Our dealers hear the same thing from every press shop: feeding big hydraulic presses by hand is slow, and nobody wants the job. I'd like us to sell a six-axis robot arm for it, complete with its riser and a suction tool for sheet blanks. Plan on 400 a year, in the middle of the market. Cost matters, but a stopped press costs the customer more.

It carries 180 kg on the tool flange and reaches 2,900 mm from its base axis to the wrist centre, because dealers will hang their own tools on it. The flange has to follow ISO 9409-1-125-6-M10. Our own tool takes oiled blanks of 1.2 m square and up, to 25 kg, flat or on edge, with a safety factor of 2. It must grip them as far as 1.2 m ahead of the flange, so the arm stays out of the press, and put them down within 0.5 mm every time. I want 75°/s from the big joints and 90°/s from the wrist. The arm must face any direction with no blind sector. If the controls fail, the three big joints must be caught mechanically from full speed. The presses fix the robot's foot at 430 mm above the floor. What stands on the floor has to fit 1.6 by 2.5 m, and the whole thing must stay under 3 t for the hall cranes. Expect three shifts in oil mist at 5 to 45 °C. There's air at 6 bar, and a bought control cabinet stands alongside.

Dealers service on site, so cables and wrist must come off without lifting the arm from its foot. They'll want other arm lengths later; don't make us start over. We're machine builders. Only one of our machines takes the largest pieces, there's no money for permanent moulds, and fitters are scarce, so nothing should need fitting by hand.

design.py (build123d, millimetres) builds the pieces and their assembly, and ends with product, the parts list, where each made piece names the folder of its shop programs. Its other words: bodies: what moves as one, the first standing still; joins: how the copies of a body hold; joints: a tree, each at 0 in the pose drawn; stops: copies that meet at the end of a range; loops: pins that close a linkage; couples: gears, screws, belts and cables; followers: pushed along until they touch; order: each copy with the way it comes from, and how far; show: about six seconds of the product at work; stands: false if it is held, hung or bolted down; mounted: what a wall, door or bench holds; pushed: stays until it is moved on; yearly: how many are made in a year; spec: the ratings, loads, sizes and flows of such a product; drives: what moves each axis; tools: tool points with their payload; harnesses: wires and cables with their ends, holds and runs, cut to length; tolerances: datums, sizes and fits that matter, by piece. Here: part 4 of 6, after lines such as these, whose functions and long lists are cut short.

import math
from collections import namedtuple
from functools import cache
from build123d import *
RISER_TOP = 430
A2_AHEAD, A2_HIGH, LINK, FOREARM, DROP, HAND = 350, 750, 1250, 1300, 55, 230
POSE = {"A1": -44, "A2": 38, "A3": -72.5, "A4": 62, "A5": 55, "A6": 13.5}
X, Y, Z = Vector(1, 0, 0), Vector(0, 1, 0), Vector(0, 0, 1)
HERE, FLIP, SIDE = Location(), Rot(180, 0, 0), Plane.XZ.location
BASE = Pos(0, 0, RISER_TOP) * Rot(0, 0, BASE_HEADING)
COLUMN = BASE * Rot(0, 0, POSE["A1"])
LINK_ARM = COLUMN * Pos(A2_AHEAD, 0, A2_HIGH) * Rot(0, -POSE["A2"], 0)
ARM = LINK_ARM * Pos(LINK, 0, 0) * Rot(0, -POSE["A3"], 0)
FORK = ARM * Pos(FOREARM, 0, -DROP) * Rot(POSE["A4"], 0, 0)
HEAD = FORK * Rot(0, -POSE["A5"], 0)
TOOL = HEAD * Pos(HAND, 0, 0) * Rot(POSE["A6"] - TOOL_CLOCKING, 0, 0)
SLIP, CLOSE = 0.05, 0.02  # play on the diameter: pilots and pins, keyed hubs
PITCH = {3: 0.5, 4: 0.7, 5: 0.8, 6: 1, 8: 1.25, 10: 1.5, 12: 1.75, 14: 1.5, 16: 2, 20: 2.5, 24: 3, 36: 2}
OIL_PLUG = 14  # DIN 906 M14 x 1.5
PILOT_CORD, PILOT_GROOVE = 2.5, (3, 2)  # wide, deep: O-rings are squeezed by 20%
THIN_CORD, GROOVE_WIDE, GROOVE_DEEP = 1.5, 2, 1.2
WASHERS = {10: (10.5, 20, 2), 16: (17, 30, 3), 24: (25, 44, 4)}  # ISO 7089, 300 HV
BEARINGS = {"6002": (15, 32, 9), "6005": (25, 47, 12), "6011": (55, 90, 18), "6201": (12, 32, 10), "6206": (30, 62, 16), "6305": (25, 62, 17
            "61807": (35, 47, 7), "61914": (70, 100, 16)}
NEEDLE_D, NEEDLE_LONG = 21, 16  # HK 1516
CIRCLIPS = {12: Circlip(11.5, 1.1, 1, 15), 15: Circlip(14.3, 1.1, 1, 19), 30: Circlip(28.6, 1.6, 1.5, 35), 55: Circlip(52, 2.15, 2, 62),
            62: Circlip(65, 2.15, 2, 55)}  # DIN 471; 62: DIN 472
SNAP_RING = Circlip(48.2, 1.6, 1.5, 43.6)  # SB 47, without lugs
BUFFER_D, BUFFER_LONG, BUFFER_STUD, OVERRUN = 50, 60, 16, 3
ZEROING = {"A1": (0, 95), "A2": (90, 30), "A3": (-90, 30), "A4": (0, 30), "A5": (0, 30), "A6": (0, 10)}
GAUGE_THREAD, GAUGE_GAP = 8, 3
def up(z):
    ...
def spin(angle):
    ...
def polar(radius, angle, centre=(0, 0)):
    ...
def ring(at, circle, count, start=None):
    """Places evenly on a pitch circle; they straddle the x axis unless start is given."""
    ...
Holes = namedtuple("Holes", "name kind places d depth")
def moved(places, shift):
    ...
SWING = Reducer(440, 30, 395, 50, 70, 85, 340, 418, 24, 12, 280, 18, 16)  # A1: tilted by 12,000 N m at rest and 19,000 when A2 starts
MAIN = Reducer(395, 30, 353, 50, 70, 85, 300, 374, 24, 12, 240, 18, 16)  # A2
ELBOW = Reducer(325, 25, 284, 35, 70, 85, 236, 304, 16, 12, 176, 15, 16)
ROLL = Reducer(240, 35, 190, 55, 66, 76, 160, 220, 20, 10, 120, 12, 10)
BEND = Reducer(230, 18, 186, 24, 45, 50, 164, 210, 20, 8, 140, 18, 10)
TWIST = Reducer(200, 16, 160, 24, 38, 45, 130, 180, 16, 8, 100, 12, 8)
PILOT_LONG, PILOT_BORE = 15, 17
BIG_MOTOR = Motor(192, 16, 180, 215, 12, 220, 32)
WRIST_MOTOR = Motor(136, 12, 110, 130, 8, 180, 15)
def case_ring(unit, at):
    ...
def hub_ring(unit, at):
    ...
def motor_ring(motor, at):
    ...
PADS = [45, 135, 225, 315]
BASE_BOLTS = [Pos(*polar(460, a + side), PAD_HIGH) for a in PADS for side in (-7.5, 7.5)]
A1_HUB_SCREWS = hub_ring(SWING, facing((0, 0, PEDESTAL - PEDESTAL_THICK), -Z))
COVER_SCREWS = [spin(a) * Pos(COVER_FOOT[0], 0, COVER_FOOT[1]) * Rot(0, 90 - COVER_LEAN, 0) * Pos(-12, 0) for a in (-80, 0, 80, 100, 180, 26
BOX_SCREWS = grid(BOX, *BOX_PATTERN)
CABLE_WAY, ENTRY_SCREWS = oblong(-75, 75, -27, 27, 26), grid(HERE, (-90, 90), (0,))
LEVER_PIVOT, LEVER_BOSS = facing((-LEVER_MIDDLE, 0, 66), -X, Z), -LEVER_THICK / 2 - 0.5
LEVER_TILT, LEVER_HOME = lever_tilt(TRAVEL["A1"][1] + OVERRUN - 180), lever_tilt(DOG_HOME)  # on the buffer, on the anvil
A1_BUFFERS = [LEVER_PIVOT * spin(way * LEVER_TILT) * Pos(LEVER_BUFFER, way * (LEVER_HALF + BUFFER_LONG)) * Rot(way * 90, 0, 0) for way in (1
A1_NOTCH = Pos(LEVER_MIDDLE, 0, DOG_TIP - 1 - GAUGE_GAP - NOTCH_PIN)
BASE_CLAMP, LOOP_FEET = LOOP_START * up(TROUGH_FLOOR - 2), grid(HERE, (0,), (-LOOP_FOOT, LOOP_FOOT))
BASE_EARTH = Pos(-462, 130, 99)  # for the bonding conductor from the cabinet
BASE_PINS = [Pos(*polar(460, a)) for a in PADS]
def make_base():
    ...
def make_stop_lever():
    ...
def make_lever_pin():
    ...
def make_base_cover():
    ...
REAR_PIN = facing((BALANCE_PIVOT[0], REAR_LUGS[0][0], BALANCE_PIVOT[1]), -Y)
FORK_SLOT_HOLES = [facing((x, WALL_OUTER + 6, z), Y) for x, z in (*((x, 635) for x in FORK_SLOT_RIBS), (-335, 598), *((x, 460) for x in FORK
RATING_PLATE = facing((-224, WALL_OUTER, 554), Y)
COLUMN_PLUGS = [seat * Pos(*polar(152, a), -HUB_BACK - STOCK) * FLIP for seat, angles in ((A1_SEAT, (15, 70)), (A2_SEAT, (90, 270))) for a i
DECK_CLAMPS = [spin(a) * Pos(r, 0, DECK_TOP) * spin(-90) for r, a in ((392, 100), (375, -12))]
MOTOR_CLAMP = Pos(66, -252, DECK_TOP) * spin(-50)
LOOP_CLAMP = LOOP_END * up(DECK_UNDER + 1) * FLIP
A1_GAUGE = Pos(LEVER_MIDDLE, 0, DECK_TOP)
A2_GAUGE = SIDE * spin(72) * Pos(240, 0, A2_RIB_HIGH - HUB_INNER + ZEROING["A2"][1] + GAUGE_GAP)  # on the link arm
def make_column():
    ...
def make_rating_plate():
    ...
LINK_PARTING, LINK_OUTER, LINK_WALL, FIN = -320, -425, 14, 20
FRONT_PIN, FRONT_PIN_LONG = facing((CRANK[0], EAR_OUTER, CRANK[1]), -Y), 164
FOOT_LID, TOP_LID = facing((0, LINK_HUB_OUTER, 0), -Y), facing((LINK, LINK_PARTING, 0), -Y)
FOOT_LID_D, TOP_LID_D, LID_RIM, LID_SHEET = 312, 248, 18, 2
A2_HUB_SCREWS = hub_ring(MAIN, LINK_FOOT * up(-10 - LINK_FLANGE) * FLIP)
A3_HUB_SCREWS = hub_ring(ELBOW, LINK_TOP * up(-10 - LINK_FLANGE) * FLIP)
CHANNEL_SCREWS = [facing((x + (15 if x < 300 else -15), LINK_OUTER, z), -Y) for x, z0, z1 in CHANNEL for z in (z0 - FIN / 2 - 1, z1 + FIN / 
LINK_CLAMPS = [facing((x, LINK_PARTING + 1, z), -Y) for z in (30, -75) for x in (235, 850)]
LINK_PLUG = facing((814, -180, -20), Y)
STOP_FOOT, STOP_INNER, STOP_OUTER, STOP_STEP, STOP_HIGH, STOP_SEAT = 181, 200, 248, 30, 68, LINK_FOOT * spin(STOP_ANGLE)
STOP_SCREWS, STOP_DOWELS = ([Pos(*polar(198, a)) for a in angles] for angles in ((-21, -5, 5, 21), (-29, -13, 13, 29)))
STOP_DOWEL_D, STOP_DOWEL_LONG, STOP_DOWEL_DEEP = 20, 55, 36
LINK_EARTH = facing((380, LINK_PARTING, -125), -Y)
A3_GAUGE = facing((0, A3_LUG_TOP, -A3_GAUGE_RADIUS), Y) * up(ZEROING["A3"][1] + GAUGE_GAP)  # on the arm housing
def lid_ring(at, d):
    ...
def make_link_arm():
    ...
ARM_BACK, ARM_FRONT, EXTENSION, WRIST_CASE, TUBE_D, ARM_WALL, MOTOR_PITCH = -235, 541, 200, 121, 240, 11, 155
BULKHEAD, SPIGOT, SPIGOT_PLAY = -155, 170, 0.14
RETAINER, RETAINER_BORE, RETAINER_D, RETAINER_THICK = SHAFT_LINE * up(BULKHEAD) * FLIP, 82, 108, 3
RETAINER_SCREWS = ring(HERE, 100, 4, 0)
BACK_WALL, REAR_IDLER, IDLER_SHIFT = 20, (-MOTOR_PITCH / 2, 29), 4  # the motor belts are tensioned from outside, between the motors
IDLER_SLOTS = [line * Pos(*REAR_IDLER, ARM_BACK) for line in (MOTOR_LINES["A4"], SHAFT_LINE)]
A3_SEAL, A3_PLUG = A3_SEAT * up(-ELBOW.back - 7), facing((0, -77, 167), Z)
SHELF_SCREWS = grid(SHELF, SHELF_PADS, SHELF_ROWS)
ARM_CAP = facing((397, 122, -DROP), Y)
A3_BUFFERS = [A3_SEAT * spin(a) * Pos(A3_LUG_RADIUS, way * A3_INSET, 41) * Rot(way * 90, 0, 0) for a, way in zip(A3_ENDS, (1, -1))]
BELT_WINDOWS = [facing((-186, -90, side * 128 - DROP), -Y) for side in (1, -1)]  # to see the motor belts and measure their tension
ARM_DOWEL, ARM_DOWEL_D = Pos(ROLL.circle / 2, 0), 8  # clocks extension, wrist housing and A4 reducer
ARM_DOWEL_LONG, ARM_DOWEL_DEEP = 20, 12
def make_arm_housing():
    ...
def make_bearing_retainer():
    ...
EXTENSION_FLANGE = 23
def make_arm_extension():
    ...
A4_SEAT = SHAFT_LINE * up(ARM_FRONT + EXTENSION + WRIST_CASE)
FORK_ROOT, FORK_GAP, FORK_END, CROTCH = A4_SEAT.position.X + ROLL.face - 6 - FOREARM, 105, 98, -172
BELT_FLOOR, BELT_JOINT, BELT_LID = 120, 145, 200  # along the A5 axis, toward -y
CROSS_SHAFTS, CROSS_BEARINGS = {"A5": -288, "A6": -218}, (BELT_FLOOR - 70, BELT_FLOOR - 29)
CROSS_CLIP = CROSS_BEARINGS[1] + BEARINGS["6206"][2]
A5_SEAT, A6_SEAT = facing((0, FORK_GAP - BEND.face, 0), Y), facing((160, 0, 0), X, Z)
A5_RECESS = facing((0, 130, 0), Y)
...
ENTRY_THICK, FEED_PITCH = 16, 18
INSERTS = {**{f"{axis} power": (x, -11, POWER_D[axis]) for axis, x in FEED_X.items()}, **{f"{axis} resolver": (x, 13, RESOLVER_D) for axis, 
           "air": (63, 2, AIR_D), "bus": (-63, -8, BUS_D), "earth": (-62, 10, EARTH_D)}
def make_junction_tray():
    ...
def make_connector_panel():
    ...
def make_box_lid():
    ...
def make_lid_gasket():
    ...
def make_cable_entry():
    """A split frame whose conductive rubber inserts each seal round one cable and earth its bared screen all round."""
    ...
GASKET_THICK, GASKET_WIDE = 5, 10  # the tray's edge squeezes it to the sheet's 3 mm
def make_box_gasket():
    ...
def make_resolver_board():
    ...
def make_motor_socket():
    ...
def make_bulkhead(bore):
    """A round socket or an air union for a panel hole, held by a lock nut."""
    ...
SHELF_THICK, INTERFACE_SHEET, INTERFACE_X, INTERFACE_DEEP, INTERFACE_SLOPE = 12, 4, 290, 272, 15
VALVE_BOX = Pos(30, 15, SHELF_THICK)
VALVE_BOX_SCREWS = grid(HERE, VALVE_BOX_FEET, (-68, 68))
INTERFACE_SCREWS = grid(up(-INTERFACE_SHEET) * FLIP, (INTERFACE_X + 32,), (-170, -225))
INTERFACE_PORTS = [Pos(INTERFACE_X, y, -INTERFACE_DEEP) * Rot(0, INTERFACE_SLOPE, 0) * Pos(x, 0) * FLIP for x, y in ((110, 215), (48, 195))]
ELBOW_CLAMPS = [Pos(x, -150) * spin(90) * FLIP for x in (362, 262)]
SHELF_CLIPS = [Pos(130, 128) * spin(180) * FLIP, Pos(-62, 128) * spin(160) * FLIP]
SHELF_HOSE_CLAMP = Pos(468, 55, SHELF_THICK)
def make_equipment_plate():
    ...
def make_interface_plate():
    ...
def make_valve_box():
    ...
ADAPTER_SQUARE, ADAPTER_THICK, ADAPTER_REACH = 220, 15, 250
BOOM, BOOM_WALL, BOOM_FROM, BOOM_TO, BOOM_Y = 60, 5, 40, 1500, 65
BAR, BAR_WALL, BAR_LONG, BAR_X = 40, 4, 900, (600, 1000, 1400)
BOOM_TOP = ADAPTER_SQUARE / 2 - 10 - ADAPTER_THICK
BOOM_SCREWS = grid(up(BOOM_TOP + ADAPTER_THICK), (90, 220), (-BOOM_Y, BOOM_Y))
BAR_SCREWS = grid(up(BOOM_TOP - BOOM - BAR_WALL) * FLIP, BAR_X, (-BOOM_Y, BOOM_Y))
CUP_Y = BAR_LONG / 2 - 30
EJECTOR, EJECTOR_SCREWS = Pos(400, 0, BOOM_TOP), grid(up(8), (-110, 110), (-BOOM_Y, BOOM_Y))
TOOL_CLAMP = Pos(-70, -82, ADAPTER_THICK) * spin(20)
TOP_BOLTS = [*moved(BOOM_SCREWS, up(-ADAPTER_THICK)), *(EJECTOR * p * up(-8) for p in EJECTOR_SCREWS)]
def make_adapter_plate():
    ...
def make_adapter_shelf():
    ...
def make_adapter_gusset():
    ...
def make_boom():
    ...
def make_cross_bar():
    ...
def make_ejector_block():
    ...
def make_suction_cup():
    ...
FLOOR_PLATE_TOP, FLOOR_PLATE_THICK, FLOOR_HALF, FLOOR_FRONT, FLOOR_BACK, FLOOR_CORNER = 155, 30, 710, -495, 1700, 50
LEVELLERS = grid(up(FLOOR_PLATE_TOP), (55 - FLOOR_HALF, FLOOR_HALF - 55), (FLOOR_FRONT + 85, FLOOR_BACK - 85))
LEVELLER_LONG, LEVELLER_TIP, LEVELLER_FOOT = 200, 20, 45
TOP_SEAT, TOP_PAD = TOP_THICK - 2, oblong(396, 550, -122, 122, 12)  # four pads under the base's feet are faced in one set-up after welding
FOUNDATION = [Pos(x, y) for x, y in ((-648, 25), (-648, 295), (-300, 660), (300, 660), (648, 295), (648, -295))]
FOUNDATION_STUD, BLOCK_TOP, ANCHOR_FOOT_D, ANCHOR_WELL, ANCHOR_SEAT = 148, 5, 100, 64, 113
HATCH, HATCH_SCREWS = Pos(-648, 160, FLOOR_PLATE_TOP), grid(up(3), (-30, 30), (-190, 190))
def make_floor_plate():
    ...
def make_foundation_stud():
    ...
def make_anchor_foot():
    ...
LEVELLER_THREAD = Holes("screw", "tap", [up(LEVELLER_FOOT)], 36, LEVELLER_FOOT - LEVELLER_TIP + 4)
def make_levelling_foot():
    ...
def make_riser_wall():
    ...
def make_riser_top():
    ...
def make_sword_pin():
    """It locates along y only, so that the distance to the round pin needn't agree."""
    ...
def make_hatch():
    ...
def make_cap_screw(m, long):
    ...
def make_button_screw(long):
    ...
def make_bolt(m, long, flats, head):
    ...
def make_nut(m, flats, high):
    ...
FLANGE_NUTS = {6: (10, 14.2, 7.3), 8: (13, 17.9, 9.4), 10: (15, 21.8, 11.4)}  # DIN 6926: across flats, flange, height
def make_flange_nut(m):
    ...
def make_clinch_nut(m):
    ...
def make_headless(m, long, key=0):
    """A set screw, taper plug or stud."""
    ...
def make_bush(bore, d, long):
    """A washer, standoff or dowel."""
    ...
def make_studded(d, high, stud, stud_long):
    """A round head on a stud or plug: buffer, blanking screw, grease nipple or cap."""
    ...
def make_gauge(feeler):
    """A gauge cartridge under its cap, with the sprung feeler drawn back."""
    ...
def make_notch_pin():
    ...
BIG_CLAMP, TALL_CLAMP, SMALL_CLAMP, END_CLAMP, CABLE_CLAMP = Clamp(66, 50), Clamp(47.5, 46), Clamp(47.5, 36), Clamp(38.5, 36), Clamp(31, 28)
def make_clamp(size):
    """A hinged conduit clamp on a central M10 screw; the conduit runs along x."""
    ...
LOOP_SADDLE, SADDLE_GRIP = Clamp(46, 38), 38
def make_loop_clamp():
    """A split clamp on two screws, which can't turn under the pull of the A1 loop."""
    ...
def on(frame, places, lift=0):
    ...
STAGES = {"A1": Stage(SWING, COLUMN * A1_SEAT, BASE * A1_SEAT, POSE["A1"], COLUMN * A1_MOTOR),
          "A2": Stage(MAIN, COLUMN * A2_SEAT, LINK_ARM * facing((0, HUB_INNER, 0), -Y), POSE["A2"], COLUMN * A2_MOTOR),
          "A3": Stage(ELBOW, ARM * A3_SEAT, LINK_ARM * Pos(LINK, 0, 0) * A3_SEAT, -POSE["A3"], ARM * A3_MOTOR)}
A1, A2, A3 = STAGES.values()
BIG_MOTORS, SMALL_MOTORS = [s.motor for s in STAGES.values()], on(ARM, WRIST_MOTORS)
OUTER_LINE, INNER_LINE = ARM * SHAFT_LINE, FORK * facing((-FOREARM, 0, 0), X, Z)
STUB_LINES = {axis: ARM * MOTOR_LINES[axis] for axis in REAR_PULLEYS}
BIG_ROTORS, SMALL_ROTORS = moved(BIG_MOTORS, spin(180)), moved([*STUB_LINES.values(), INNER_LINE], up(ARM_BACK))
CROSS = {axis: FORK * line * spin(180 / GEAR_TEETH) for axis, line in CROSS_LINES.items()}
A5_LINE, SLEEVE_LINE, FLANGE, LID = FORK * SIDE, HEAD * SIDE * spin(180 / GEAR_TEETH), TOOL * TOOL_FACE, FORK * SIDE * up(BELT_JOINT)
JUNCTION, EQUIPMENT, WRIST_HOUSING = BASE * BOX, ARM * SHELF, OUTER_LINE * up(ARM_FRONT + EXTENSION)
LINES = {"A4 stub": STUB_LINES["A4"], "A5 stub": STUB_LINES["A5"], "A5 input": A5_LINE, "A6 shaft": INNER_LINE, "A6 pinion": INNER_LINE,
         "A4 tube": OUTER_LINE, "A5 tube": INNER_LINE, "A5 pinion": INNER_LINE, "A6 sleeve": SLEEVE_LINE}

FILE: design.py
BEARING_AT = {"6002": moved(STUB_LINES.values(), up(BULKHEAD)), "6201": [INNER_LINE * up(TIP_BEARING), A5_LINE * up(INPUT_BEARING)],
              "6005": [A5_LINE * up(TRUNNION_NOSE), A5_LINE * up(BELT_FLOOR + TRUNNION_FLANGE - 12)], "6011": [OUTER_LINE * up(BULKHEAD)],
              "6206": [line * up(z) for line in CROSS.values() for z in CROSS_BEARINGS], "6305": [INNER_LINE * up(FOREARM + FORK_ROOT + 6)],
              "61806": [INNER_LINE * up(PINION_BEARING)], "61807": [OUTER_LINE * up(TUBE_BEARINGS + z) for z in (0, 7)],
              "61914": [HEAD * HEAD_SIDE * up(-SUPPORT_DEEP)]}
KEYS = [(line, *seat) for name, line in LINES.items() for seat in key_seats(name)] + [
    (line, *seat) for axis, line in CROSS.items() for seat in ((15, GEAR_KEY), (25, WRIST_PULLEYS[axis]))] + [(HEAD * TOOL_FACE, 15, GEAR_KEY)]
SMALL_KEYS, TUBE_KEYS = [key_at(line, d, z) for line, d, z in KEYS if d == 15], [key_at(line, d, z) for line, d, z in KEYS if d > 15]
Wheels = namedtuple("Wheels", "teeth bore flanged grams places")
WHEELS = {"Motor pulley": Wheels(REAR_TEETH, 15, False, 740, [STUB_LINES[axis] * up(z) for axis, z in REAR_PULLEYS.items()]),
          "A4 tube pulley": Wheels(REAR_TEETH, 55, True, 360, [OUTER_LINE * up(REAR_PULLEYS["A4"])]),
          "A5 tube pulley": Wheels(REAR_TEETH, 35, True, 620, [INNER_LINE * up(REAR_PULLEYS["A5"])]),
          "Wrist pulley": Wheels(WRIST_TEETH, 25, False, 240, [CROSS[axis] * up(z) for axis, z in WRIST_PULLEYS.items()]),
          "A6 sleeve pulley": Wheels(WRIST_TEETH, 30, True, 210, [SLEEVE_LINE * up(WRIST_PULLEYS["A6"])]),
          "A5 input pulley": Wheels(WRIST_TEETH, 15, True, 310, [A5_LINE * up(WRIST_PULLEYS["A5"])]),
          "Mitre gear": Wheels(GEAR_TEETH, 25, False, 240, [INNER_LINE * up(APEX["A5"]) * FLIP, SLEEVE_LINE]),
          "Small bore mitre gear": Wheels(GEAR_TEETH, 15, False, 190, [INNER_LINE * up(APEX["A6"]) * FLIP, HEAD * TOOL_FACE, *CROSS.values()])}
HUBS = {f"{name}-{k}": (place, hub_thread(wheels.teeth, wheels.bore)) for name, wheels in WHEELS.items() for k, place in enumerate(wheels.places, 1)}
SET_SCREWS = {wheel: f"Set screw-{k}" for k, wheel in enumerate(HUBS, 1)}
PILOT_RINGS = {"Base": (SWING, A1.case), "Main": (MAIN, A2.case), "Elbow": (ELBOW, A3.case), "A4": (ROLL, ARM * A4_SEAT), "A5": (BEND, HEAD * A5_SEAT), "A6": (TWIST, HEAD * A6_SEAT)}
O_RINGS = {**{f"{name} O-ring": (unit.pilot - 2 * PILOT_CORD, PILOT_CORD, [seat * up(-PILOT_LONG / 2)]) for name, (unit, seat) in PILOT_RINGS.items()},
           "Motor O-ring": (BIG_MOTOR.pilot - 2 * THIN_CORD, THIN_CORD, moved(BIG_MOTORS, up(MOTOR_GROOVE))),
           "Fork O-ring": (ROLL.hub - 2 * THIN_CORD, THIN_CORD, [ARM * A4_SEAT * up(ROLL_GROOVE)])}
SHAFT_SEALS = {"A3 shaft seal": ((32, 47, 7), [ARM * A3_SEAL * up(-7)]), "A4 shaft seal": ((BELL_D, 85, 10), [WRIST_HOUSING * up(-6)]),
               "Cross shaft seal": ((30, 62, 7), moved(CROSS.values(), up(BELT_FLOOR) * FLIP)), "Sleeve seal": ((25, 42, 7), [A5_LINE * up(TRUNNION_NOSE + 20) * FLIP]),
               "Gear seal": ((15, 25, 5), moved(WHEELS["Mitre gear"].places, up(HOLLOW_STEP + 5) * FLIP)), "Head seal": ((80, 100, 10), [HEAD * HEAD_SIDE * FLIP])}
OIL_PLUGS = [*on(COLUMN, COLUMN_PLUGS), ARM * A3_PLUG, WRIST_HOUSING * A4_PLUG, FORK * FORK_PLUG, HEAD * HEAD_PLUG, *(s.case * oil_drain(s.unit).places[0] for s in (A1, A3)),
             LID * LID_PLUG]
GAUGES = [LINK_ARM * A2_GAUGE, ARM * A3_GAUGE, FORK * A4_GAUGE, FORK * A5_GAUGE]
BUFFERS = on(LINK_ARM * STOP_SEAT, A2_BUFFERS) + on(ARM, A3_BUFFERS) + on(BASE, A1_BUFFERS)
PINS = [COLUMN * REAR_PIN, LINK_ARM * FRONT_PIN]
CLIPS = [*((size_at(SHAFTS[name], z), line, z, side) for name, line in LINES.items() for z, side in SHAFTS[name].clips), *((62, line, CROSS_CLIP, 1) for line in CROSS.values())]
SOCKETS = [(JUNCTION * DATA_SOCKET, BOX_SHEET), (JUNCTION * TOOL_SOCKET, BOX_SHEET), (EQUIPMENT * INTERFACE_PORTS[1], INTERFACE_SHEET)]
UNIONS = [(JUNCTION * AIR_INLET, BOX_SHEET), (EQUIPMENT * INTERFACE_PORTS[0], INTERFACE_SHEET)]
BIG_CLAMPS = [*on(COLUMN, DECK_CLAMPS), *on(LINK_ARM, LINK_CLAMPS[:2])]
TALL_CLAMPS = [EQUIPMENT * SHELF_HOSE_CLAMP, LID * HOSE_CLAMP, EQUIPMENT * ELBOW_CLAMPS[0]]
SMALL_CLAMPS = [COLUMN * MOTOR_CLAMP, *on(LINK_ARM, LINK_CLAMPS[2:]), EQUIPMENT * ELBOW_CLAMPS[1]]
CABLE_CLAMPS, LOOP_CLAMPS = on(EQUIPMENT, SHELF_CLIPS), [BASE * BASE_CLAMP, COLUMN * LOOP_CLAMP]
CUPS = [TOOL * Pos(x, y, BOOM_TOP - BOOM - BAR) * FLIP for y, xs in ((-CUP_Y, BAR_X), (CUP_Y, BAR_X[::-1])) for x in xs]


def cranks(stage):
    return moved(ring(stage.carrier, crank_circle(stage.unit), 3, 0), spin(-RING_PINS * stage.turned))


def discs(stage):
    swing = Pos(*polar(INSIDE[stage.unit].throw, -RING_PINS * stage.turned))
    return [stage.carrier * up(level(stage.unit, 0.3) + k * disc_thick(stage.unit)) * spin(180 * k) * swing for k in (0, 1)]


def main_bearings(stage):
    return [stage.case * up(level(stage.unit, share)) for share in (0.13, 0.62)]


def hub_seal(stage):
    return stage.case * up(stage.unit.nose) * FLIP * make_seal(stage.unit.hub, stage.unit.pilot - 32, 12)


if __name__ == "__main__":
    inner, outer = (lambda number, side=side: [p * make_bearing_ring(number, side) for p in BEARING_AT[number]] for side in (False, True))
    many = lambda piece, places: [place * piece for place in places]
    pulleys = lambda name: many(make_pulley(*WHEELS[name][:3]), WHEELS[name].places)
    gears = lambda name: many(make_mitre_gear(WHEELS[name].bore), WHEELS[name].places)
    o_rings = lambda name: many(make_o_ring(*O_RINGS[name][:2]), O_RINGS[name][2])
    seals = lambda name: many(make_seal(*SHAFT_SEALS[name][0]), SHAFT_SEALS[name][1])
    circlips = lambda size: [line * up(z) * (HERE if side > 0 else FLIP) * make_circlip(d) for d, line, z, side in CLIPS if d == size]
    motor_idlers = [ARM * slot * up(BACK_WALL) * make_idler(z - ARM_BACK - BACK_WALL, False) for slot, z in zip(IDLER_SLOTS, REAR_PULLEYS.values())]
    wrist_idlers = [FORK * slide * hole * make_idler(z - BELT_FLOOR - SLIDE_THICK, True) for slide, hole, z in zip(SLIDES, SLIDE_HOLES[0].places, WRIST_PULLEYS.values())]
    assembly = Compound(children=[
        *many(make_foundation_stud(), moved(FOUNDATION, up(FOUNDATION_STUD))),  # Foundation stud
        *many(make_anchor_foot(), FOUNDATION),  # Anchor foot
        *many(make_bush(*WASHERS[24]), moved(FOUNDATION, up(ANCHOR_SEAT))),  # Foundation washer
        *many(make_nut(24, 36, 24), moved(FOUNDATION, up(ANCHOR_SEAT + WASHERS[24][2]))),  # Foundation nut
        make_floor_plate(),  # Floor plate-1
        *many(make_riser_wall(), [up(FLOOR_PLATE_TOP) * spin(a) for a in (0, 180)]),  # Riser wall
        up(RISER_TOP - TOP_SEAT) * make_riser_top(),  # Riser top-1
        *many(make_bolt(36, LEVELLER_LONG, 55, 22.5), moved(LEVELLERS, up(LEVELLER_TIP + LEVELLER_LONG - FLOOR_PLATE_TOP))),  # Levelling screw
        *many(make_levelling_foot(), moved(LEVELLERS, up(-FLOOR_PLATE_TOP))),  # Levelling foot
        *many(make_nut(36, 55, 31), LEVELLERS),  # Levelling nut
        HATCH * make_hatch(),  # Hatch-1
        *many(make_button_screw(12), on(HATCH, HATCH_SCREWS)),  # Hatch screw
        BASE * BASE_PINS[1] * up(-TOP_SEAT) * make_bush(0, 20, 70),  # Locating pin-1
        BASE * BASE_PINS[3] * up(-TOP_SEAT) * spin(PADS[3]) * make_sword_pin(),  # Sword pin-1
        BASE * make_base(),  # Base-1
        BASE * LEVER_PIVOT * spin(LEVER_TILT) * make_stop_lever(),  # Stop lever-1
        BASE * LEVER_PIVOT * make_lever_pin(),  # Lever pin-1
        BASE * BASE_EARTH * make_bush(8.4, 16, 1.6),  # Earth washer-1
        BASE * BASE_EARTH * up(1.6) * make_cap_screw(8, 16),  # Earth bolt-1
        *many(make_bush(*WASHERS[24]), on(BASE, BASE_BOLTS)),  # Anchor washer
        *many(make_bolt(24, 70, 36, 15), on(BASE, BASE_BOLTS, 4)),  # Anchor bolt
        *many(make_base_cover(), [BASE, BASE * spin(180)]),  # Base cover
        *many(make_button_screw(12), on(BASE, COVER_SCREWS)),  # Base cover screw
        JUNCTION * make_junction_tray(),  # Junction tray-1
        *many(make_clinch_nut(6), moved(on(JUNCTION, PANEL_SCREWS, -2 * BOX_SHEET) + on(JUNCTION, BOX_LID_SCREWS, -BOX_SHEET), FLIP)),  # Panel nut
        *many(make_bush(0, 6, 16), on(JUNCTION, EARTH_STUDS, -BOX_SHEET)),  # Earth stud
        *many(make_flange_nut(6), on(JUNCTION, EARTH_STUDS, RING_TERMINAL)),  # Earth nut
        *many(make_cap_screw(8, 16), on(BASE, BOX_SCREWS, BOX_SHEET)),  # Tray screw
        JUNCTION * up(BOX_SHEET) * make_cable_entry(),  # Cable entry-1
        *many(make_cap_screw(6, 30), on(JUNCTION, ENTRY_SCREWS, BOX_SHEET + ENTRY_THICK)),  # Entry screw
        *many(make_bush(3, 4.2, STANDOFF), on(JUNCTION * BOARD, BOARD_SCREWS, -STANDOFF)),  # Standoff
        JUNCTION * BOARD * make_resolver_board(),  # Resolver board-1
        *many(make_cap_screw(3, 8), on(JUNCTION * BOARD, BOARD_SCREWS, BOARD_THICK)),  # Board screw
        JUNCTION * make_connector_panel(),  # Connector panel-1
        JUNCTION * PANEL * make_lid_gasket(),  # Lid gasket-1
        JUNCTION * PANEL * up(LID_GASKET[1]) * make_box_lid(),  # Box lid-1

        *many(make_button_screw(12), on(JUNCTION, PANEL_SCREWS) + on(JUNCTION, BOX_LID_SCREWS, LID_GASKET[1] + LID_SHEET)),  # Panel screw
        JUNCTION * MOTOR_SOCKET * make_motor_socket(),  # Motor socket-1
        *many(make_cap_screw(4, 10), on(JUNCTION, MOTOR_SOCKET_SCREWS, 4)),  # Socket screw
        *many(make_clinch_nut(4), moved(on(JUNCTION, MOTOR_SOCKET_SCREWS, -BOX_SHEET), FLIP)),  # Socket nut
        *many(make_box_gasket(), [JUNCTION * ALONG_X * up(x) for x in (BOX_WIDE / 2 + BOX_SHEET - GASKET_THICK, -BOX_WIDE / 2 - BOX_SHEET)]),  # Box gasket
        *many(make_bulkhead(0), [p for p, _ in SOCKETS]),  # Signal socket
        *many(make_bulkhead(8), [p for p, _ in UNIONS]),  # Air union
        *many(make_nut(BULKHEAD_THREAD, 27, 5), [p * up(-sheet) * FLIP for p, sheet in SOCKETS + UNIONS]),  # Lock nut
        COLUMN * make_column(),  # Column-1
        COLUMN * RATING_PLATE * make_rating_plate(),  # Rating plate-1
        A1.case * make_reducer_case(SWING),  # Base reducer case-1
        A1.carrier * make_reducer_carrier(SWING),  # Base reducer carrier-1
        *many(make_main_bearing(SWING), main_bearings(A1)),  # Base reducer bearing
        hub_seal(A1),  # Base reducer seal-1
        *many(make_cycloid_disc(SWING), discs(A1)),  # Base reducer disc
        *many(make_crank(SWING), cranks(A1)),  # Base reducer crank
        A1.case * make_input_gear(SWING),  # Base reducer sun-1
        A2.case * make_reducer_case(MAIN),  # Main reducer case-1
        A2.carrier * make_reducer_carrier(MAIN),  # Main reducer carrier-1
        *many(make_main_bearing(MAIN), main_bearings(A2)),  # Main reducer bearing
        hub_seal(A2),  # Main reducer seal-1
        *many(make_cycloid_disc(MAIN), discs(A2)),  # Main reducer disc
        *many(make_crank(MAIN), cranks(A2)),  # Main reducer crank
        A2.case * make_input_gear(MAIN),  # Main reducer sun-1
        A3.case * make_reducer_case(ELBOW),  # Elbow reducer case-1
        A3.carrier * make_reducer_carrier(ELBOW),  # Elbow reducer carrier-1
        *many(make_main_bearing(ELBOW), main_bearings(A3)),  # Elbow reducer bearing
        hub_seal(A3),  # Elbow reducer seal-1
        *many(make_cycloid_disc(ELBOW), discs(A3)),  # Elbow reducer disc
        *many(make_crank(ELBOW), cranks(A3)),  # Elbow reducer crank
        A3.case * make_input_gear(ELBOW),  # Elbow reducer sun-1
        *many(make_cap_screw(12, 50), [p for s in STAGES.values() for p in case_ring(s.unit, s.case * up(s.unit.thick))]),  # Case screw
        *many(make_bush(*WASHERS[16]), on(LINK_ARM, A2_HUB_SCREWS + A3_HUB_SCREWS)),  # Carrier washer
        *many(make_cap_screw(16, 60), on(BASE, A1_HUB_SCREWS) + on(LINK_ARM, A2_HUB_SCREWS + A3_HUB_SCREWS, WASHERS[16][2])),  # Carrier screw
        *many(make_motor_housing(BIG_MOTOR), BIG_MOTORS),  # Main motor housing
        *many(make_motor_stator(BIG_MOTOR), BIG_MOTORS),  # Main motor stator
        *many(make_motor_rotor(BIG_MOTOR), BIG_ROTORS),  # Main motor rotor
        *many(make_motor_brake(BIG_MOTOR), BIG_MOTORS),  # Main motor brake
        *many(make_motor_ring(BIG_MOTOR, 0), [p * up(z) for p in BIG_MOTORS for z in (-2, -0.78 * BIG_MOTOR.length)]),  # Main motor bearing
        *many(make_motor_ring(BIG_MOTOR, 1), moved(BIG_MOTORS, up(25 - BIG_MOTOR.length))),  # Main motor resolver
        *many(make_cap_screw(12, 30), [p for s in (A1, A2) for p in motor_ring(BIG_MOTOR, s.motor * up(-BIG_MOTOR.thick))]),  # Main motor screw
        *many(make_cap_screw(12, 35), motor_ring(BIG_MOTOR, A3.motor * up(-BIG_MOTOR.thick))),  # A3 motor screw
        LINK_ARM * STOP_SEAT * make_a2_stop(),  # A2 stop-1
        *many(make_stop_dowel(), on(LINK_ARM * STOP_SEAT, STOP_DOWELS, -STOP_DOWEL_DEEP)),  # Stop dowel
        *many(make_cap_screw(12, 35), on(LINK_ARM * STOP_SEAT, STOP_SCREWS, STOP_GRIP)),  # Stop screw
        *many(make_studded(BUFFER_D, BUFFER_LONG, 10, BUFFER_STUD), BUFFERS),  # Buffer
        COLUMN * A1_GAUGE * make_gauge(ZEROING["A1"][1]),  # Long gauge cartridge-1
        BASE * A1_NOTCH * make_notch_pin(),  # Notch pin-1
        *many(make_gauge(ZEROING["A2"][1]), GAUGES),  # Gauge cartridge
        HEAD * A6_GAUGE * make_gauge(ZEROING["A6"][1]),  # Short gauge cartridge-1
        HEAD * A6_GAUGE * make_gauge_holder(),  # Gauge holder-1
        *many(make_cap_screw(5, 20), on(HEAD * A6_GAUGE, HOLDER_SCREWS)),  # Holder screw
        WRIST_HOUSING * A4_NIPPLE * make_studded(22, 16, 12, 10),  # Grease nipple-1
        *many(make_studded(24, 5, 16, 12), on(COLUMN, FORK_SLOT_HOLES[:3])),  # Screw plug
        *many(make_headless(OIL_PLUG, 8, 7), moved(OIL_PLUGS, up(-1))),  # Oil plug
        *o_rings("Base O-ring"),  # Base O-ring
        *o_rings("Main O-ring"),  # Main O-ring
        *o_rings("Elbow O-ring"),  # Elbow O-ring
        *o_rings("A4 O-ring"),  # A4 O-ring
        *o_rings("A5 O-ring"),  # A5 O-ring
        *o_rings("A6 O-ring"),  # A6 O-ring
        *o_rings("Motor O-ring"),  # Motor O-ring
        *o_rings("Fork O-ring"),  # Fork O-ring
        *seals("A3 shaft seal"),  # A3 shaft seal
        *seals("A4 shaft seal"),  # A4 shaft seal
        *seals("Cross shaft seal"),  # Cross shaft seal
        *seals("Sleeve seal"),  # Sleeve seal
        *seals("Gear seal"),  # Gear seal
        *seals("Head seal"),  # Head seal
        INNER_LINE * up(FOREARM + CROTCH - 7) * make_bush(0, 32, 7),  # Sealing cap-1
        *circlips(12),  # Circlip 12
        *circlips(15),  # Circlip 15
        *circlips(30),  # Circlip 30
        *circlips(55),  # Circlip 55
        *circlips(62),  # Circlip 62
        OUTER_LINE * up(TUBE_BEARINGS) * FLIP * make_snap_ring(),  # Snap ring-1
        BALANCE * make_balance_cylinder(),  # Balance cylinder-1
        *many(make_accumulator(), on(BALANCE, VESSEL_THREADS.places)),  # Accumulator
        BALANCE * Pos(CRANK_AT.length, 0) * make_balance_rod(),  # Balance rod-1
        PINS[0] * make_rear_pin(),  # Rear pin-1
        *many(make_pivot_spacer(), on(BALANCE, SPACERS)),  # Pivot spacer
        PINS[1] * make_front_pin(),  # Front pin-1
        *many(make_cap_screw(8, 20), [p for pin in PINS for p in on(pin, PIN_HOLES[0].places)]),  # Pin screw
        BALANCE * make_balance_hood(),  # Balance hood-1
        *many(make_button_screw(12), on(BALANCE, HOOD_SCREWS, HOOD_SHEET)),  # Hood screw
        LINK_ARM * make_link_arm(),  # Link arm-1
        LINK_ARM * FOOT_LID * make_foot_lid(),  # Foot lid-1
        LINK_ARM * TOP_LID * make_top_lid(),  # Top lid-1
        *many(make_button_screw(10), on(LINK_ARM, lid_ring(FOOT_LID, FOOT_LID_D) + lid_ring(TOP_LID, TOP_LID_D), LID_SHEET)),  # Lid screw
        LINK_ARM * SIDE * up(-LINK_OUTER) * make_channel_cover(),  # Channel cover-1
        *many(make_button_screw(12), on(LINK_ARM, CHANNEL_SCREWS, LID_SHEET)),  # Channel screw
        *many(make_studded(48, 3, 44.4, 8), [LINK_ARM * LINK_PLUG, *on(ARM, BELT_WINDOWS)]),  # Link plug
        LINK_ARM * LINK_EARTH * up(RING_TERMINAL) * make_cap_screw(6, 12),  # Earth screw-1
        ARM * make_arm_housing(),  # Arm housing-1
        ARM * ARM_CAP * make_studded(100, 8, 80.4, 9),  # Arm cap-1
        OUTER_LINE * up(ARM_FRONT) * make_arm_extension(),  # Arm extension-1
        *many(make_bush(0, ARM_DOWEL_D, ARM_DOWEL_LONG), moved([OUTER_LINE * up(ARM_FRONT), WRIST_HOUSING], ARM_DOWEL * up(-ARM_DOWEL_DEEP))),  # Arm dowel
        *many(make_bush(*WASHERS[10]), case_ring(ROLL, OUTER_LINE * up(ARM_FRONT + EXTENSION_FLANGE))),  # Extension washer
        *many(make_cap_screw(10, 45), case_ring(ROLL, OUTER_LINE * up(ARM_FRONT + EXTENSION_FLANGE + WASHERS[10][2]))),  # Extension screw
        *many(make_motor_housing(WRIST_MOTOR), SMALL_MOTORS),  # Wrist motor housing
        *many(make_motor_stator(WRIST_MOTOR), SMALL_MOTORS),  # Wrist motor stator
        *many(make_motor_rotor(WRIST_MOTOR), SMALL_ROTORS),  # Wrist motor rotor
        *many(make_motor_brake(WRIST_MOTOR), SMALL_MOTORS),  # Wrist motor brake
        *many(make_motor_ring(WRIST_MOTOR, 0), [p * up(z) for p in SMALL_MOTORS for z in (-2, -0.78 * WRIST_MOTOR.length)]),  # Wrist motor bearing
        *many(make_motor_ring(WRIST_MOTOR, 1), moved(SMALL_MOTORS, up(25 - WRIST_MOTOR.length))),  # Wrist motor resolver
        *many(make_cap_screw(8, 30), [p for at in SMALL_MOTORS for p in motor_ring(WRIST_MOTOR, at * up(-WRIST_MOTOR.thick))]),  # Wrist motor screw
        STUB_LINES["A4"] * make_a4_stub_shaft(),  # A4 stub shaft-1
        STUB_LINES["A5"] * make_a5_stub_shaft(),  # A5 stub shaft-1
        OUTER_LINE * make_a4_tube(),  # A4 tube-1
        INNER_LINE * make_a5_tube(),  # A5 tube-1
        INNER_LINE * make_a6_shaft(),  # A6 shaft-1
        INNER_LINE * make_a5_pinion_tube(),  # A5 pinion tube-1
        INNER_LINE * make_a6_pinion_shaft(),  # A6 pinion shaft-1
        CROSS["A5"] * make_a5_cross_shaft(),  # A5 cross shaft-1
        CROSS["A6"] * make_a6_cross_shaft(),  # A6 cross shaft-1
        A5_LINE * make_a5_input_shaft(),  # A5 input shaft-1
        SLEEVE_LINE * make_a6_sleeve(),  # A6 sleeve-1
        *many(make_key(15), SMALL_KEYS),  # Small key
        *many(make_key(25), TUBE_KEYS),  # Low key
        *many(make_bush(15.1, 21, SHIM), moved(WHEELS["Small bore mitre gear"].places, up(GEAR_BACK))),  # Small shim
        *many(make_bush(25.1, 32, SHIM), moved(WHEELS["Mitre gear"].places, up(HOLLOW_BACK))),  # Large shim
        *pulleys("Motor pulley"),  # Motor pulley
        *pulleys("A4 tube pulley"),  # A4 tube pulley
        *pulleys("A5 tube pulley"),  # A5 tube pulley
        *pulleys("Wrist pulley"),  # Wrist pulley
        *pulleys("A6 sleeve pulley"),  # A6 sleeve pulley
        *pulleys("A5 input pulley"),  # A5 input pulley
        *gears("Mitre gear"),  # Mitre gear
        *gears("Small bore mitre gear"),  # Small bore mitre gear
        *many(make_headless(SET_SCREW, SET_SCREW_LONG, 2.5), [place * hole.places[0] * up(SET_SCREW_LONG - hole.depth) for place, hole in HUBS.values()]),  # Set screw
        *many(make_belt(REAR_TEETH, MOTOR_PITCH, REAR_IDLER), [STUB_LINES["A4"] * up(REAR_PULLEYS["A4"]), OUTER_LINE * up(REAR_PULLEYS["A5"])]),  # Motor belt
        A5_LINE * up(WRIST_PULLEYS["A5"]) * make_belt(WRIST_TEETH, -CROSS_SHAFTS["A5"], WRIST_IDLERS["A5"]),  # A5 belt-1
        A5_LINE * up(WRIST_PULLEYS["A6"]) * make_belt(WRIST_TEETH, -CROSS_SHAFTS["A6"], WRIST_IDLERS["A6"]),  # A6 belt-1
        motor_idlers[0],  # A4 motor idler-1
        motor_idlers[1],  # A5 motor idler-1
        *many(make_bush(8.4, 16, 1.6), on(ARM, moved(IDLER_SLOTS, FLIP))),  # Idler washer
        *many(make_cap_screw(8, 35), on(ARM, moved(IDLER_SLOTS, FLIP), 1.6)),  # Idler screw
        wrist_idlers[0],  # A5 wrist idler-1
        wrist_idlers[1],  # A6 wrist idler-1
        *many(make_idler_slide(), on(FORK, SLIDES)),  # Idler slide
        *many(make_button_screw(14), [p for slide in SLIDES for p in on(FORK * slide, SLIDE_SCREWS, SLIDE_THICK)]),  # Slide screw
        *inner("6002"),  # Bearing 6002 inner
        *outer("6002"),  # Bearing 6002 outer
        *inner("6005"),  # Bearing 6005 inner
        *outer("6005"),  # Bearing 6005 outer
        *inner("6011"),  # Bearing 6011 inner
        *outer("6011"),  # Bearing 6011 outer
        ARM * RETAINER * make_bearing_retainer(),  # Bearing retainer-1
        *many(make_cap_screw(4, 12), on(ARM * RETAINER, RETAINER_SCREWS, RETAINER_THICK)),  # Retainer screw
        *inner("6201"),  # Bearing 6201 inner
        *outer("6201"),  # Bearing 6201 outer
        *inner("6206"),  # Bearing 6206 inner
        *outer("6206"),  # Bearing 6206 outer
        *inner("6305"),  # Bearing 6305 inner
        *outer("6305"),  # Bearing 6305 outer
        *inner("61806"),  # Bearing 61806 inner
        *outer("61806"),  # Bearing 61806 outer
        *inner("61807"),  # Bearing 61807 inner
        *outer("61807"),  # Bearing 61807 outer
        *inner("61914"),  # Bearing 61914 inner
        *outer("61914"),  # Bearing 61914 outer
        *many(make_bush(15 + SLIP, NEEDLE_D, NEEDLE_LONG), [LINES[name] * up(shaft.race) for name, shaft in SHAFTS.items() if shaft.race]),  # Needle bearing
        WRIST_HOUSING * make_wrist_housing(),  # Wrist housing-1
        ARM * A4_SEAT * ARM_DOWEL * up(-ARM_DOWEL_DEEP) * make_diamond_pin(),  # Diamond pin-1
        ARM * A4_SEAT * make_reducer_case(ROLL),  # A4 reducer case-1
        INNER_LINE * up(A4_SEAT.position.X) * make_reducer_carrier(ROLL),  # A4 reducer carrier-1
        ARM * A4_SEAT * make_eccentric_shaft(ROLL),  # A4 reducer eccentric-1
        *many(make_cap_screw(10, 180), case_ring(ROLL, ARM * A4_SEAT * up(ROLL.thick))),  # Wrist screw
        *many(make_cap_screw(10, 150), hub_ring(ROLL, INNER_LINE * up(A4_SEAT.position.X + 2 - ROLL.back) * FLIP)),  # Fork screw
        FORK * make_wrist_fork(),  # Wrist fork-1
        FORK * WRIST_PLATE * make_wrist_plate(),  # Wrist plate-1
        *many(make_studded(44, 16, 8, 10), on(FORK, A5_BUFFERS)),  # Wrist buffer
        A5_LINE * make_trunnion(),  # Trunnion-1
        *many(make_cap_screw(6, 20), on(FORK, TRUNNION_SCREWS, TRUNNION_FLANGE)),  # Trunnion screw
        *many(make_bush(0, BELT_DOWEL_D, 16), on(LID, BELT_DOWELS, -10)),  # Cover dowel
        LID * up(GROOVE_DEEP / 2) * make_cover_seal(),  # Cover seal-1
        LID * make_belt_cover(),  # Belt cover-1
        *many(make_cap_screw(6, 25), on(LID, BELT_SCREWS, LID_FLANGE)),  # Belt cover screw
        FORK * A5_RECESS * make_round_cover(),  # Round cover-1
        *many(make_bush(*WASHERS[10]), on(FORK * A5_RECESS, ROUND_COVER_HOLES[0].places)),  # Round cover washer
        *many(make_cap_screw(10, 45), on(FORK * A5_RECESS, ROUND_COVER_HOLES[0].places, WASHERS[10][2])),  # Round cover screw
        HEAD * make_swivel_head(),  # Swivel head-1
        HEAD * A5_SEAT * make_reducer_case(BEND),  # A5 reducer case-1
        FORK * A5_SEAT * make_reducer_carrier(BEND),  # A5 reducer carrier-1
        FORK * A5_SEAT * make_eccentric_shaft(BEND),  # A5 reducer eccentric-1
        *many(make_cap_screw(8, 35), case_ring(BEND, HEAD * A5_SEAT * up(BEND.thick))),  # A5 case screw
        HEAD * A6_SEAT * make_reducer_case(TWIST),  # A6 reducer case-1
        FLANGE * up(-FLANGE_THICK - TWIST.face) * make_reducer_carrier(TWIST),  # A6 reducer carrier-1
        HEAD * A6_SEAT * make_eccentric_shaft(TWIST),  # A6 reducer eccentric-1
        *many(make_cap_screw(8, 30), case_ring(TWIST, HEAD * A6_SEAT * up(TWIST.thick))),  # A6 case screw
        FLANGE * make_tool_flange(),  # Tool flange-1
        *many(make_cap_screw(8, 30), on(FLANGE, FLANGE_SCREWS)),  # Flange screw
        FLANGE * TOOL_DOWEL * up(-10) * make_bush(0, 10, 20),  # Tool dowel-1
        FLANGE * make_adapter_plate(),  # Adapter plate-1
        TOOL * up(BOOM_TOP) * make_adapter_shelf(),  # Adapter shelf-1
        TOOL * SIDE * up(-ADAPTER_THICK / 2) * make_adapter_gusset(),  # Adapter gusset-1
        *many(make_cap_screw(10, 30), on(FLANGE, TOOL_SCREWS, ADAPTER_THICK)),  # Adapter screw
        *many(make_boom(), [TOOL * Pos(0, y, BOOM_TOP - BOOM / 2) for y in (-BOOM_Y, BOOM_Y)]),  # Boom
        *many(make_cap_screw(8, 35), on(TOOL, BOOM_SCREWS)),  # Boom screw
        *many(make_cross_bar(), [TOOL * Pos(x, 0, BOOM_TOP - BOOM - BAR / 2) for x in BAR_X]),  # Cross bar
        *many(make_cap_screw(8, 25), on(TOOL, BAR_SCREWS)),  # Bar screw
        *many(make_suction_cup(), CUPS),  # Suction cup
        TOOL * EJECTOR * make_ejector_block(),  # Ejector block-1
        *many(make_cap_screw(8, 25), on(TOOL * EJECTOR, EJECTOR_SCREWS)),  # Ejector screw
        *many(make_flange_nut(8), moved(on(TOOL, TOP_BOLTS, -BOOM_WALL) + on(TOOL, BAR_SCREWS, -BAR_WALL - BOOM_WALL), FLIP)),  # Boom nut
        *many(make_flange_nut(10), moved(CUPS, up(-BAR_WALL) * FLIP)),  # Cup nut
        EQUIPMENT * make_equipment_plate(),  # Equipment plate-1
        *many(make_cap_screw(10, 30), on(ARM, SHELF_SCREWS, SHELF_THICK)),  # Equipment screw
        EQUIPMENT * make_interface_plate(),  # Interface plate-1
        *many(make_button_screw(12), on(EQUIPMENT, INTERFACE_SCREWS)),  # Interface screw
        EQUIPMENT * VALVE_BOX * make_valve_box(),  # Valve box-1
        *many(make_button_screw(12), on(EQUIPMENT * VALVE_BOX, VALVE_BOX_SCREWS, 4)),  # Valve box screw

        *many(make_clamp(BIG_CLAMP), BIG_CLAMPS),  # Large clamp
        *many(make_clamp(TALL_CLAMP), TALL_CLAMPS),  # Tall clamp
        *many(make_clamp(SMALL_CLAMP), SMALL_CLAMPS),  # Small clamp
        FLANGE * TOOL_CLAMP * make_clamp(END_CLAMP),  # End clamp-1
        *many(make_clamp(CABLE_CLAMP), CABLE_CLAMPS),  # Cable clamp
        *many(make_loop_clamp(), LOOP_CLAMPS),  # Loop clamp
        *many(make_cap_screw(8, 50), [p for clamp in LOOP_CLAMPS for p in on(clamp, LOOP_FEET, SADDLE_GRIP)]),  # Loop clamp screw
    ])


# ---------------------------------------------------------------- the product's description
def every(name, last, first=1):
    return [f"{name}-{k}" for k in range(first, last + 1)]


def point(place, *offset):
    return [round(v, 3) for v in (place * Pos(*offset) if offset else place).position]


def way(place, local=Z):
    return [round(v, 6) for v in (place * Pos(local)).position - place.position]


def rings(number, k=1):
    return [f"Bearing {number} {side}-{k}" for side in ("inner", "outer")]


def motor_fixed(kind, k):
    return [f"{kind} motor {part}-{k}" for part in ("housing", "stator", "brake", "resolver")] + every(f"{kind} motor bearing", 2 * k, 2 * k - 1)


REDUCERS = dict(zip(POSE, PILOT_RINGS))


def reducer_parts(axis):
    """The copies of a main axis's reducer, by part."""
    counts = {"case": 1, "carrier": 1, "bearing": 2, "seal": 1, "disc": 2, "crank": 3, "sun": 1}
    return {part: every(f"{REDUCERS[axis]} reducer {part}", n) for part, n in counts.items()}


def reducer_copies(axis, *parts):
    if axis in WRIST_RATIOS:
        return [f"{axis} reducer {part}-1" for part in ("case", "carrier", "eccentric")]
    return [copy for part, copies in reducer_parts(axis).items() if part in parts or not parts for copy in copies]


def made(material, finish, *names):
    return {name: {"folder": name.lower().replace(" ", "_"), "material": material, "finish": finish} for name in names}


def bought(what, finish, grams, material="steel", **more):
    return {"bought": what, "finish": finish, "material": material, "grams": grams, **more}


def screws(finish, sizes):
    return {name: {"bought": size, "finish": finish} for name, size in sizes.items()}


def stud(d, long, pitch=None):
    return [{"male": True, "d": d, "pitch": pitch or PITCH[d], "from": [0, 0, 0], "to": [0, 0, -long]}]


def tapped(holes, pitch=None):
    return [{"male": False, "d": holes.d, "pitch": pitch or PITCH[holes.d], "from": point(p), "to": point(p, 0, 0, -holes.depth)} for p in holes.places]


def wheel_order(wheels):
    kind = f"timing pulley HTD {wheels.teeth}-5M-{BELT_WIDE}, {'flanged' if wheels.flanged else 'plain'}"
    if wheels.teeth == GEAR_TEETH:
        kind = f"case-hardened mitre gear m{GEAR_MODULE} z{GEAR_TEETH}{', long hub' if wheels.bore > HOLLOW_BORE else ''}"
    return f"{kind}, bore {wheels.bore} H7, keyway {key_size(wheels.bore)[0]} JS9"


def unit_pieces(prefix, what, parts, unit=None):
    pieces = {f"{prefix} {part}": bought(what, finish, grams) for part, (finish, grams) in parts.items()}
    if unit:
        pieces[f"{prefix} carrier"]["threads"] = tapped(carrier_threads(unit))
    if unit in (SWING, ELBOW):
        pieces[f"{prefix} case"]["threads"] = tapped(oil_drain(unit))
    return pieces


ORANGE, BLUE, BLACK, STEEL, DARK = "#f0701c paint", "#3f9fe0 paint", "black paint", "steel", "blackened steel"
BALANCER = "hydropneumatic counterbalance cylinder 63/35 x 360 with bushed eyes, gauge and burst disc, charged to 100 bar, for 330 bar"
PIECES = {
    **made("mild steel S235", BLUE, "Floor plate", "Anchor foot", "Riser wall", "Riser top", "Adapter plate", "Adapter shelf", "Adapter gusset"),
    **made("ductile iron", ORANGE, "Base", "Column"),
    **made("aluminium A356", ORANGE, "Link arm", "Arm housing", "Arm extension", "Wrist housing", "Wrist fork", "Belt cover", "Swivel head"),  # T6 from the foundry
    **made("steel DC01", BLACK, "Base cover", "Junction tray", "Connector panel", "Box lid", "Balance hood", "Channel cover"),
    **made("steel DC01", ORANGE, "Foot lid", "Top lid"),
    **made("mild steel S235", "zinc steel", "Hatch", "Gauge holder", "Idler slide", "Bearing retainer"),
    **made("phosphor bronze", "bronze", "Pivot spacer"),
    **made("structural steel S355", BLACK, "Stop lever"),
    **made("mild steel S235", BLACK, "Interface plate"),
    **made("aluminium 6061-T6", "aluminium", "Equipment plate"),
    **made("aluminium 6061-T6", ORANGE, "Round cover"),
    **made("aluminium 7075-T6", BLACK, "A2 stop"),
    **made("aluminium 6063-T6", "aluminium", "Boom", "Cross bar"),
    **made("alloy steel 42CrMo4", DARK, "Rear pin", "Front pin", "Tool flange", "Trunnion", "A5 cross shaft", "A6 cross shaft", "Lever pin", "A5 tube", "A6 shaft"),
    **made("alloy steel 42CrMo4", DARK, "A4 tube", "A5 pinion tube", "A6 pinion shaft", "A4 stub shaft", "A5 stub shaft", "A5 input shaft", "A6 sleeve"),
    **made("FR4", "green plastic", "Resolver board"),
    **unit_pieces("Base reducer", "cycloidal reducer RV-900 class, 223:1, 9000 N m, on taper roller bearings for 22000 N m of tilt", {"case": (DARK, 27000),
                  "carrier": (STEEL, 56000), "bearing": (STEEL, 4800), "seal": ("black rubber", 350), "disc": (STEEL, 10700), "crank": (STEEL, 2600), "sun": (STEEL, 1000)}, SWING),
    **unit_pieces("Main reducer", "cycloidal reducer RV-700 class, 223:1, 7000 N m", {"case": (DARK, 24000), "carrier": (STEEL, 43000), "bearing": (STEEL, 4200),
                  "seal": ("black rubber", 300), "disc": (STEEL, 8200), "crank": (STEEL, 2000), "sun": (STEEL, 900)}, MAIN),
    **unit_pieces("Elbow reducer", "cycloidal reducer RV-500 class, 223:1, 4900 N m", {"case": (ORANGE, 16000), "carrier": (STEEL, 22500), "bearing": (STEEL, 2700),
                  "seal": ("black rubber", 200), "disc": (STEEL, 4200), "crank": (STEEL, 1200), "sun": (STEEL, 1900)}, ELBOW),
    **unit_pieces("A4 reducer", "hollow cycloidal reducer 169:1, 1300 N m", {"case": (ORANGE, 10500), "carrier": (STEEL, 13500), "eccentric": (STEEL, 3600)}),
    **unit_pieces("A5 reducer", "flat cycloidal reducer 169:1, 1300 N m", {"case": (ORANGE, 4800), "carrier": (STEEL, 10000), "eccentric": (STEEL, 500)}, BEND),
    **unit_pieces("A6 reducer", "flat cycloidal reducer 83:1, 700 N m", {"case": (ORANGE, 4300), "carrier": (STEEL, 5800), "eccentric": (STEEL, 1000)}, TWIST),
    **unit_pieces("Main motor", "AC servomotor 600 V 6 kW 36 N m 3300 rpm, 24 V brake 75 N m, resolver", {"housing": (BLACK, 7500), "stator": ("copper", 10500),
                  "rotor": (STEEL, 7000), "brake": (STEEL, 2300), "bearing": (STEEL, 180), "resolver": ("copper", 160)}),
    **unit_pieces("Wrist motor", "AC servomotor 600 V 2.8 kW 11 N m 3300 rpm, 24 V brake 24 N m, resolver", {"housing": (BLACK, 3500), "stator": ("copper", 3600),
                  "rotor": (STEEL, 2000), "brake": (STEEL, 800), "bearing": (STEEL, 110), "resolver": ("copper", 110)}),
    "Balance cylinder": bought(BALANCER, BLACK, 27000, threads=tapped(HOOD_THREADS) + tapped(VESSEL_THREADS, 1.5)),
    "Accumulator": bought("diaphragm accumulator 0.95 l, 330 bar, M20 x 1.5", BLACK, 3500, threads=stud(20, 18, 1.5)),
    "Balance rod": bought(BALANCER, "chrome", 7500),
    **{f"Bearing {n} {side}": bought(f"BEARING {n}-2RS", STEEL, round(share * (d * d - bore * bore) * wide / 220))
       for n, (bore, d, wide) in BEARINGS.items() for side, share in (("inner", 0.35), ("outer", 0.65))},
    "Needle bearing": bought("drawn cup needle bearing HK 1516-2RS", STEEL, 15),
    **{name: bought(wheel_order(wheels), STEEL, wheels.grams, threads=tapped(hub_thread(wheels.teeth, wheels.bore))) for name, wheels in WHEELS.items()},
    **{f"{name} belt": bought(f"high-power timing belt HTD {long}-5M-{BELT_WIDE}", "black rubber", grams, "rubber") for name, long, grams in (("Motor", 560, 45), ("A5", 740, 60), ("A6", 610, 50))},
    **{f"{axis} motor idler": bought(f"ball-bearing idler roller 32 x 22, {z - ARM_BACK - BACK_WALL} high, tapped M8", STEEL, 140, threads=tapped(IDLER_THREAD)) for axis, z in REAR_PULLEYS.items()},
    **{f"{axis} wrist idler": bought(f"ball-bearing idler roller 32 x 22, {z - BELT_FLOOR - SLIDE_THICK} high, stud M6", STEEL, 130, threads=stud(6, SLIDE_THICK - 0.5))
       for axis, z in WRIST_PULLEYS.items()},
    **{name: {"bought": f"ORING {bore:g}x{cord}", "material": "rubber FKM"} for name, (bore, cord, _) in O_RINGS.items()},
    "Cover seal": bought("endless round seal cord 305 x 1.5", "black rubber", 2, "rubber NBR"),
    "Box gasket": bought("self-adhesive EPDM foam strip 10 x 5", "black rubber", 4, "foam"),
    "Lid gasket": bought("self-adhesive EPDM foam gasket, 3 thick", "black rubber", 6, "foam"),
    "Cable entry": bought(f"split EMC cable entry frame, IP65, with {len(INSERTS)} conductive inserts", "grey paint", 380, "aluminium"),
    "Small key": bought(f"parallel key DIN 6885-1 A 5x5x{KEY_LONG}", STEEL, 4),
    "Low key": bought(f"parallel key DIN 6885-3 A 6x4x{KEY_LONG}", STEEL, 4),
    "Small shim": bought("shim ring 15x21x1, chosen for the mesh", STEEL, 1),
    "Large shim": bought("shim ring 25x32x1, chosen for the mesh", STEEL, 2),
    **{f"Circlip {d}": bought(f"circlip DIN {471 if clip.groove < d else 472} {d}x{clip.thick}", DARK, round(d * d / 280, 1), "spring steel", flexible=True) for d, clip in CIRCLIPS.items()},
    "Snap ring": bought(f"snap ring for bores SB 47x{SNAP_RING.thick}", DARK, 3.7, "spring steel", flexible=True),
    **{name: bought("shaft seal {}x{}x{}".format(*size), "black rubber", round(size[1] * size[2] / 20), "rubber FKM") for name, (size, _) in SHAFT_SEALS.items()},
    "Sealing cap": bought("sealing cap 32x7", "black rubber", 10, "rubber NBR"),
    "Buffer": bought(f"polyurethane crash buffer {BUFFER_D} x {BUFFER_LONG}, M10", "black rubber", 190, threads=stud(10, BUFFER_STUD)),
    "Wrist buffer": bought("polyurethane buffer 44 x 16, M8", "black rubber", 50, threads=stud(8, 10)),
    **{name: bought(f"gauge cartridge M{GAUGE_THREAD} with cap, feeler {ZEROING[axis][1]}", ORANGE, 20, threads=stud(GAUGE_THREAD, 8))
       for name, axis in (("Long gauge cartridge", "A1"), ("Gauge cartridge", "A2"), ("Short gauge cartridge", "A6"))},
    "Notch pin": bought("notched zeroing pin M8, counterpart of the gauge cartridge", STEEL, 35, threads=stud(8, 12)),
    "Rating plate": bought("self-adhesive rating plate 74 x 76", "aluminium", 12, "aluminium"),
    "Wrist plate": bought("self-adhesive rating plate 60 x 26", "aluminium", 3, "aluminium"),
    "Grease nipple": bought("grease nipple M12 with cap", ORANGE, 45, threads=stud(12, 10)),
    "Sword pin": bought("hardened and ground dowel pin 20 m6 x 70 with a diamond end", STEEL, 140),
    "Diamond pin": bought(f"hardened and ground locating pin {ARM_DOWEL_D} p6 x {ARM_DOWEL_LONG} with a diamond head {DIAMOND_D:g}, lands {DIAMOND_LAND}", STEEL, 6),
    "Screw plug": bought("blanking screw M16 x 12", ORANGE, 30, threads=stud(16, 12)),
    "Oil plug": bought("taper plug DIN 906 M14 x 1.5, coated with sealant", "zinc steel", 8, threads=stud(OIL_PLUG, 8)),
    "Link plug": bought("blanking plug 44", "black rubber", 25, "rubber NBR"),
    "Arm cap": bought("blanking plug 80", "black rubber", 120, "rubber NBR"),
    "Levelling screw": bought(f"hexagon bolt ISO 8676 M36 x 2 x {LEVELLER_LONG}", "zinc steel", 1950, threads=stud(36, LEVELLER_LONG)),
    "Levelling nut": bought("hexagon nut ISO 8673 M36 x 2", "zinc steel", 390, threads=tapped(Holes("nut", "tap", [FLIP], 36, 31))),
    "Levelling foot": bought("swivel levelling foot 80, tapped M36 x 2", "zinc steel", 820, threads=tapped(LEVELLER_THREAD)),
    # Drawn from the floor up, without the 300 mm that are grouted into the concrete
    "Foundation stud": bought("foundation block with stud M24, grade 8.8", "zinc steel", 820, threads=stud(24, 60)),
    "Foundation nut": bought("all-metal lock nut ISO 7042 M24", "zinc steel", 120, threads=tapped(Holes("nut", "tap", [FLIP], 24, 24))),
    **{f"{name} nut": bought(f"flanged lock nut DIN 6926 M{m}", "zinc steel", grams, threads=tapped(Holes("nut", "tap", [FLIP], m, FLANGE_NUTS[m][2])))
       for name, m, grams in (("Earth", 6, 4), ("Boom", 8, 8), ("Cup", 10, 13))},
    "Motor socket": bought("heavy-duty socket Han 24 B, 42 contacts, 690 V 40 A", "grey paint", 420, "aluminium"),
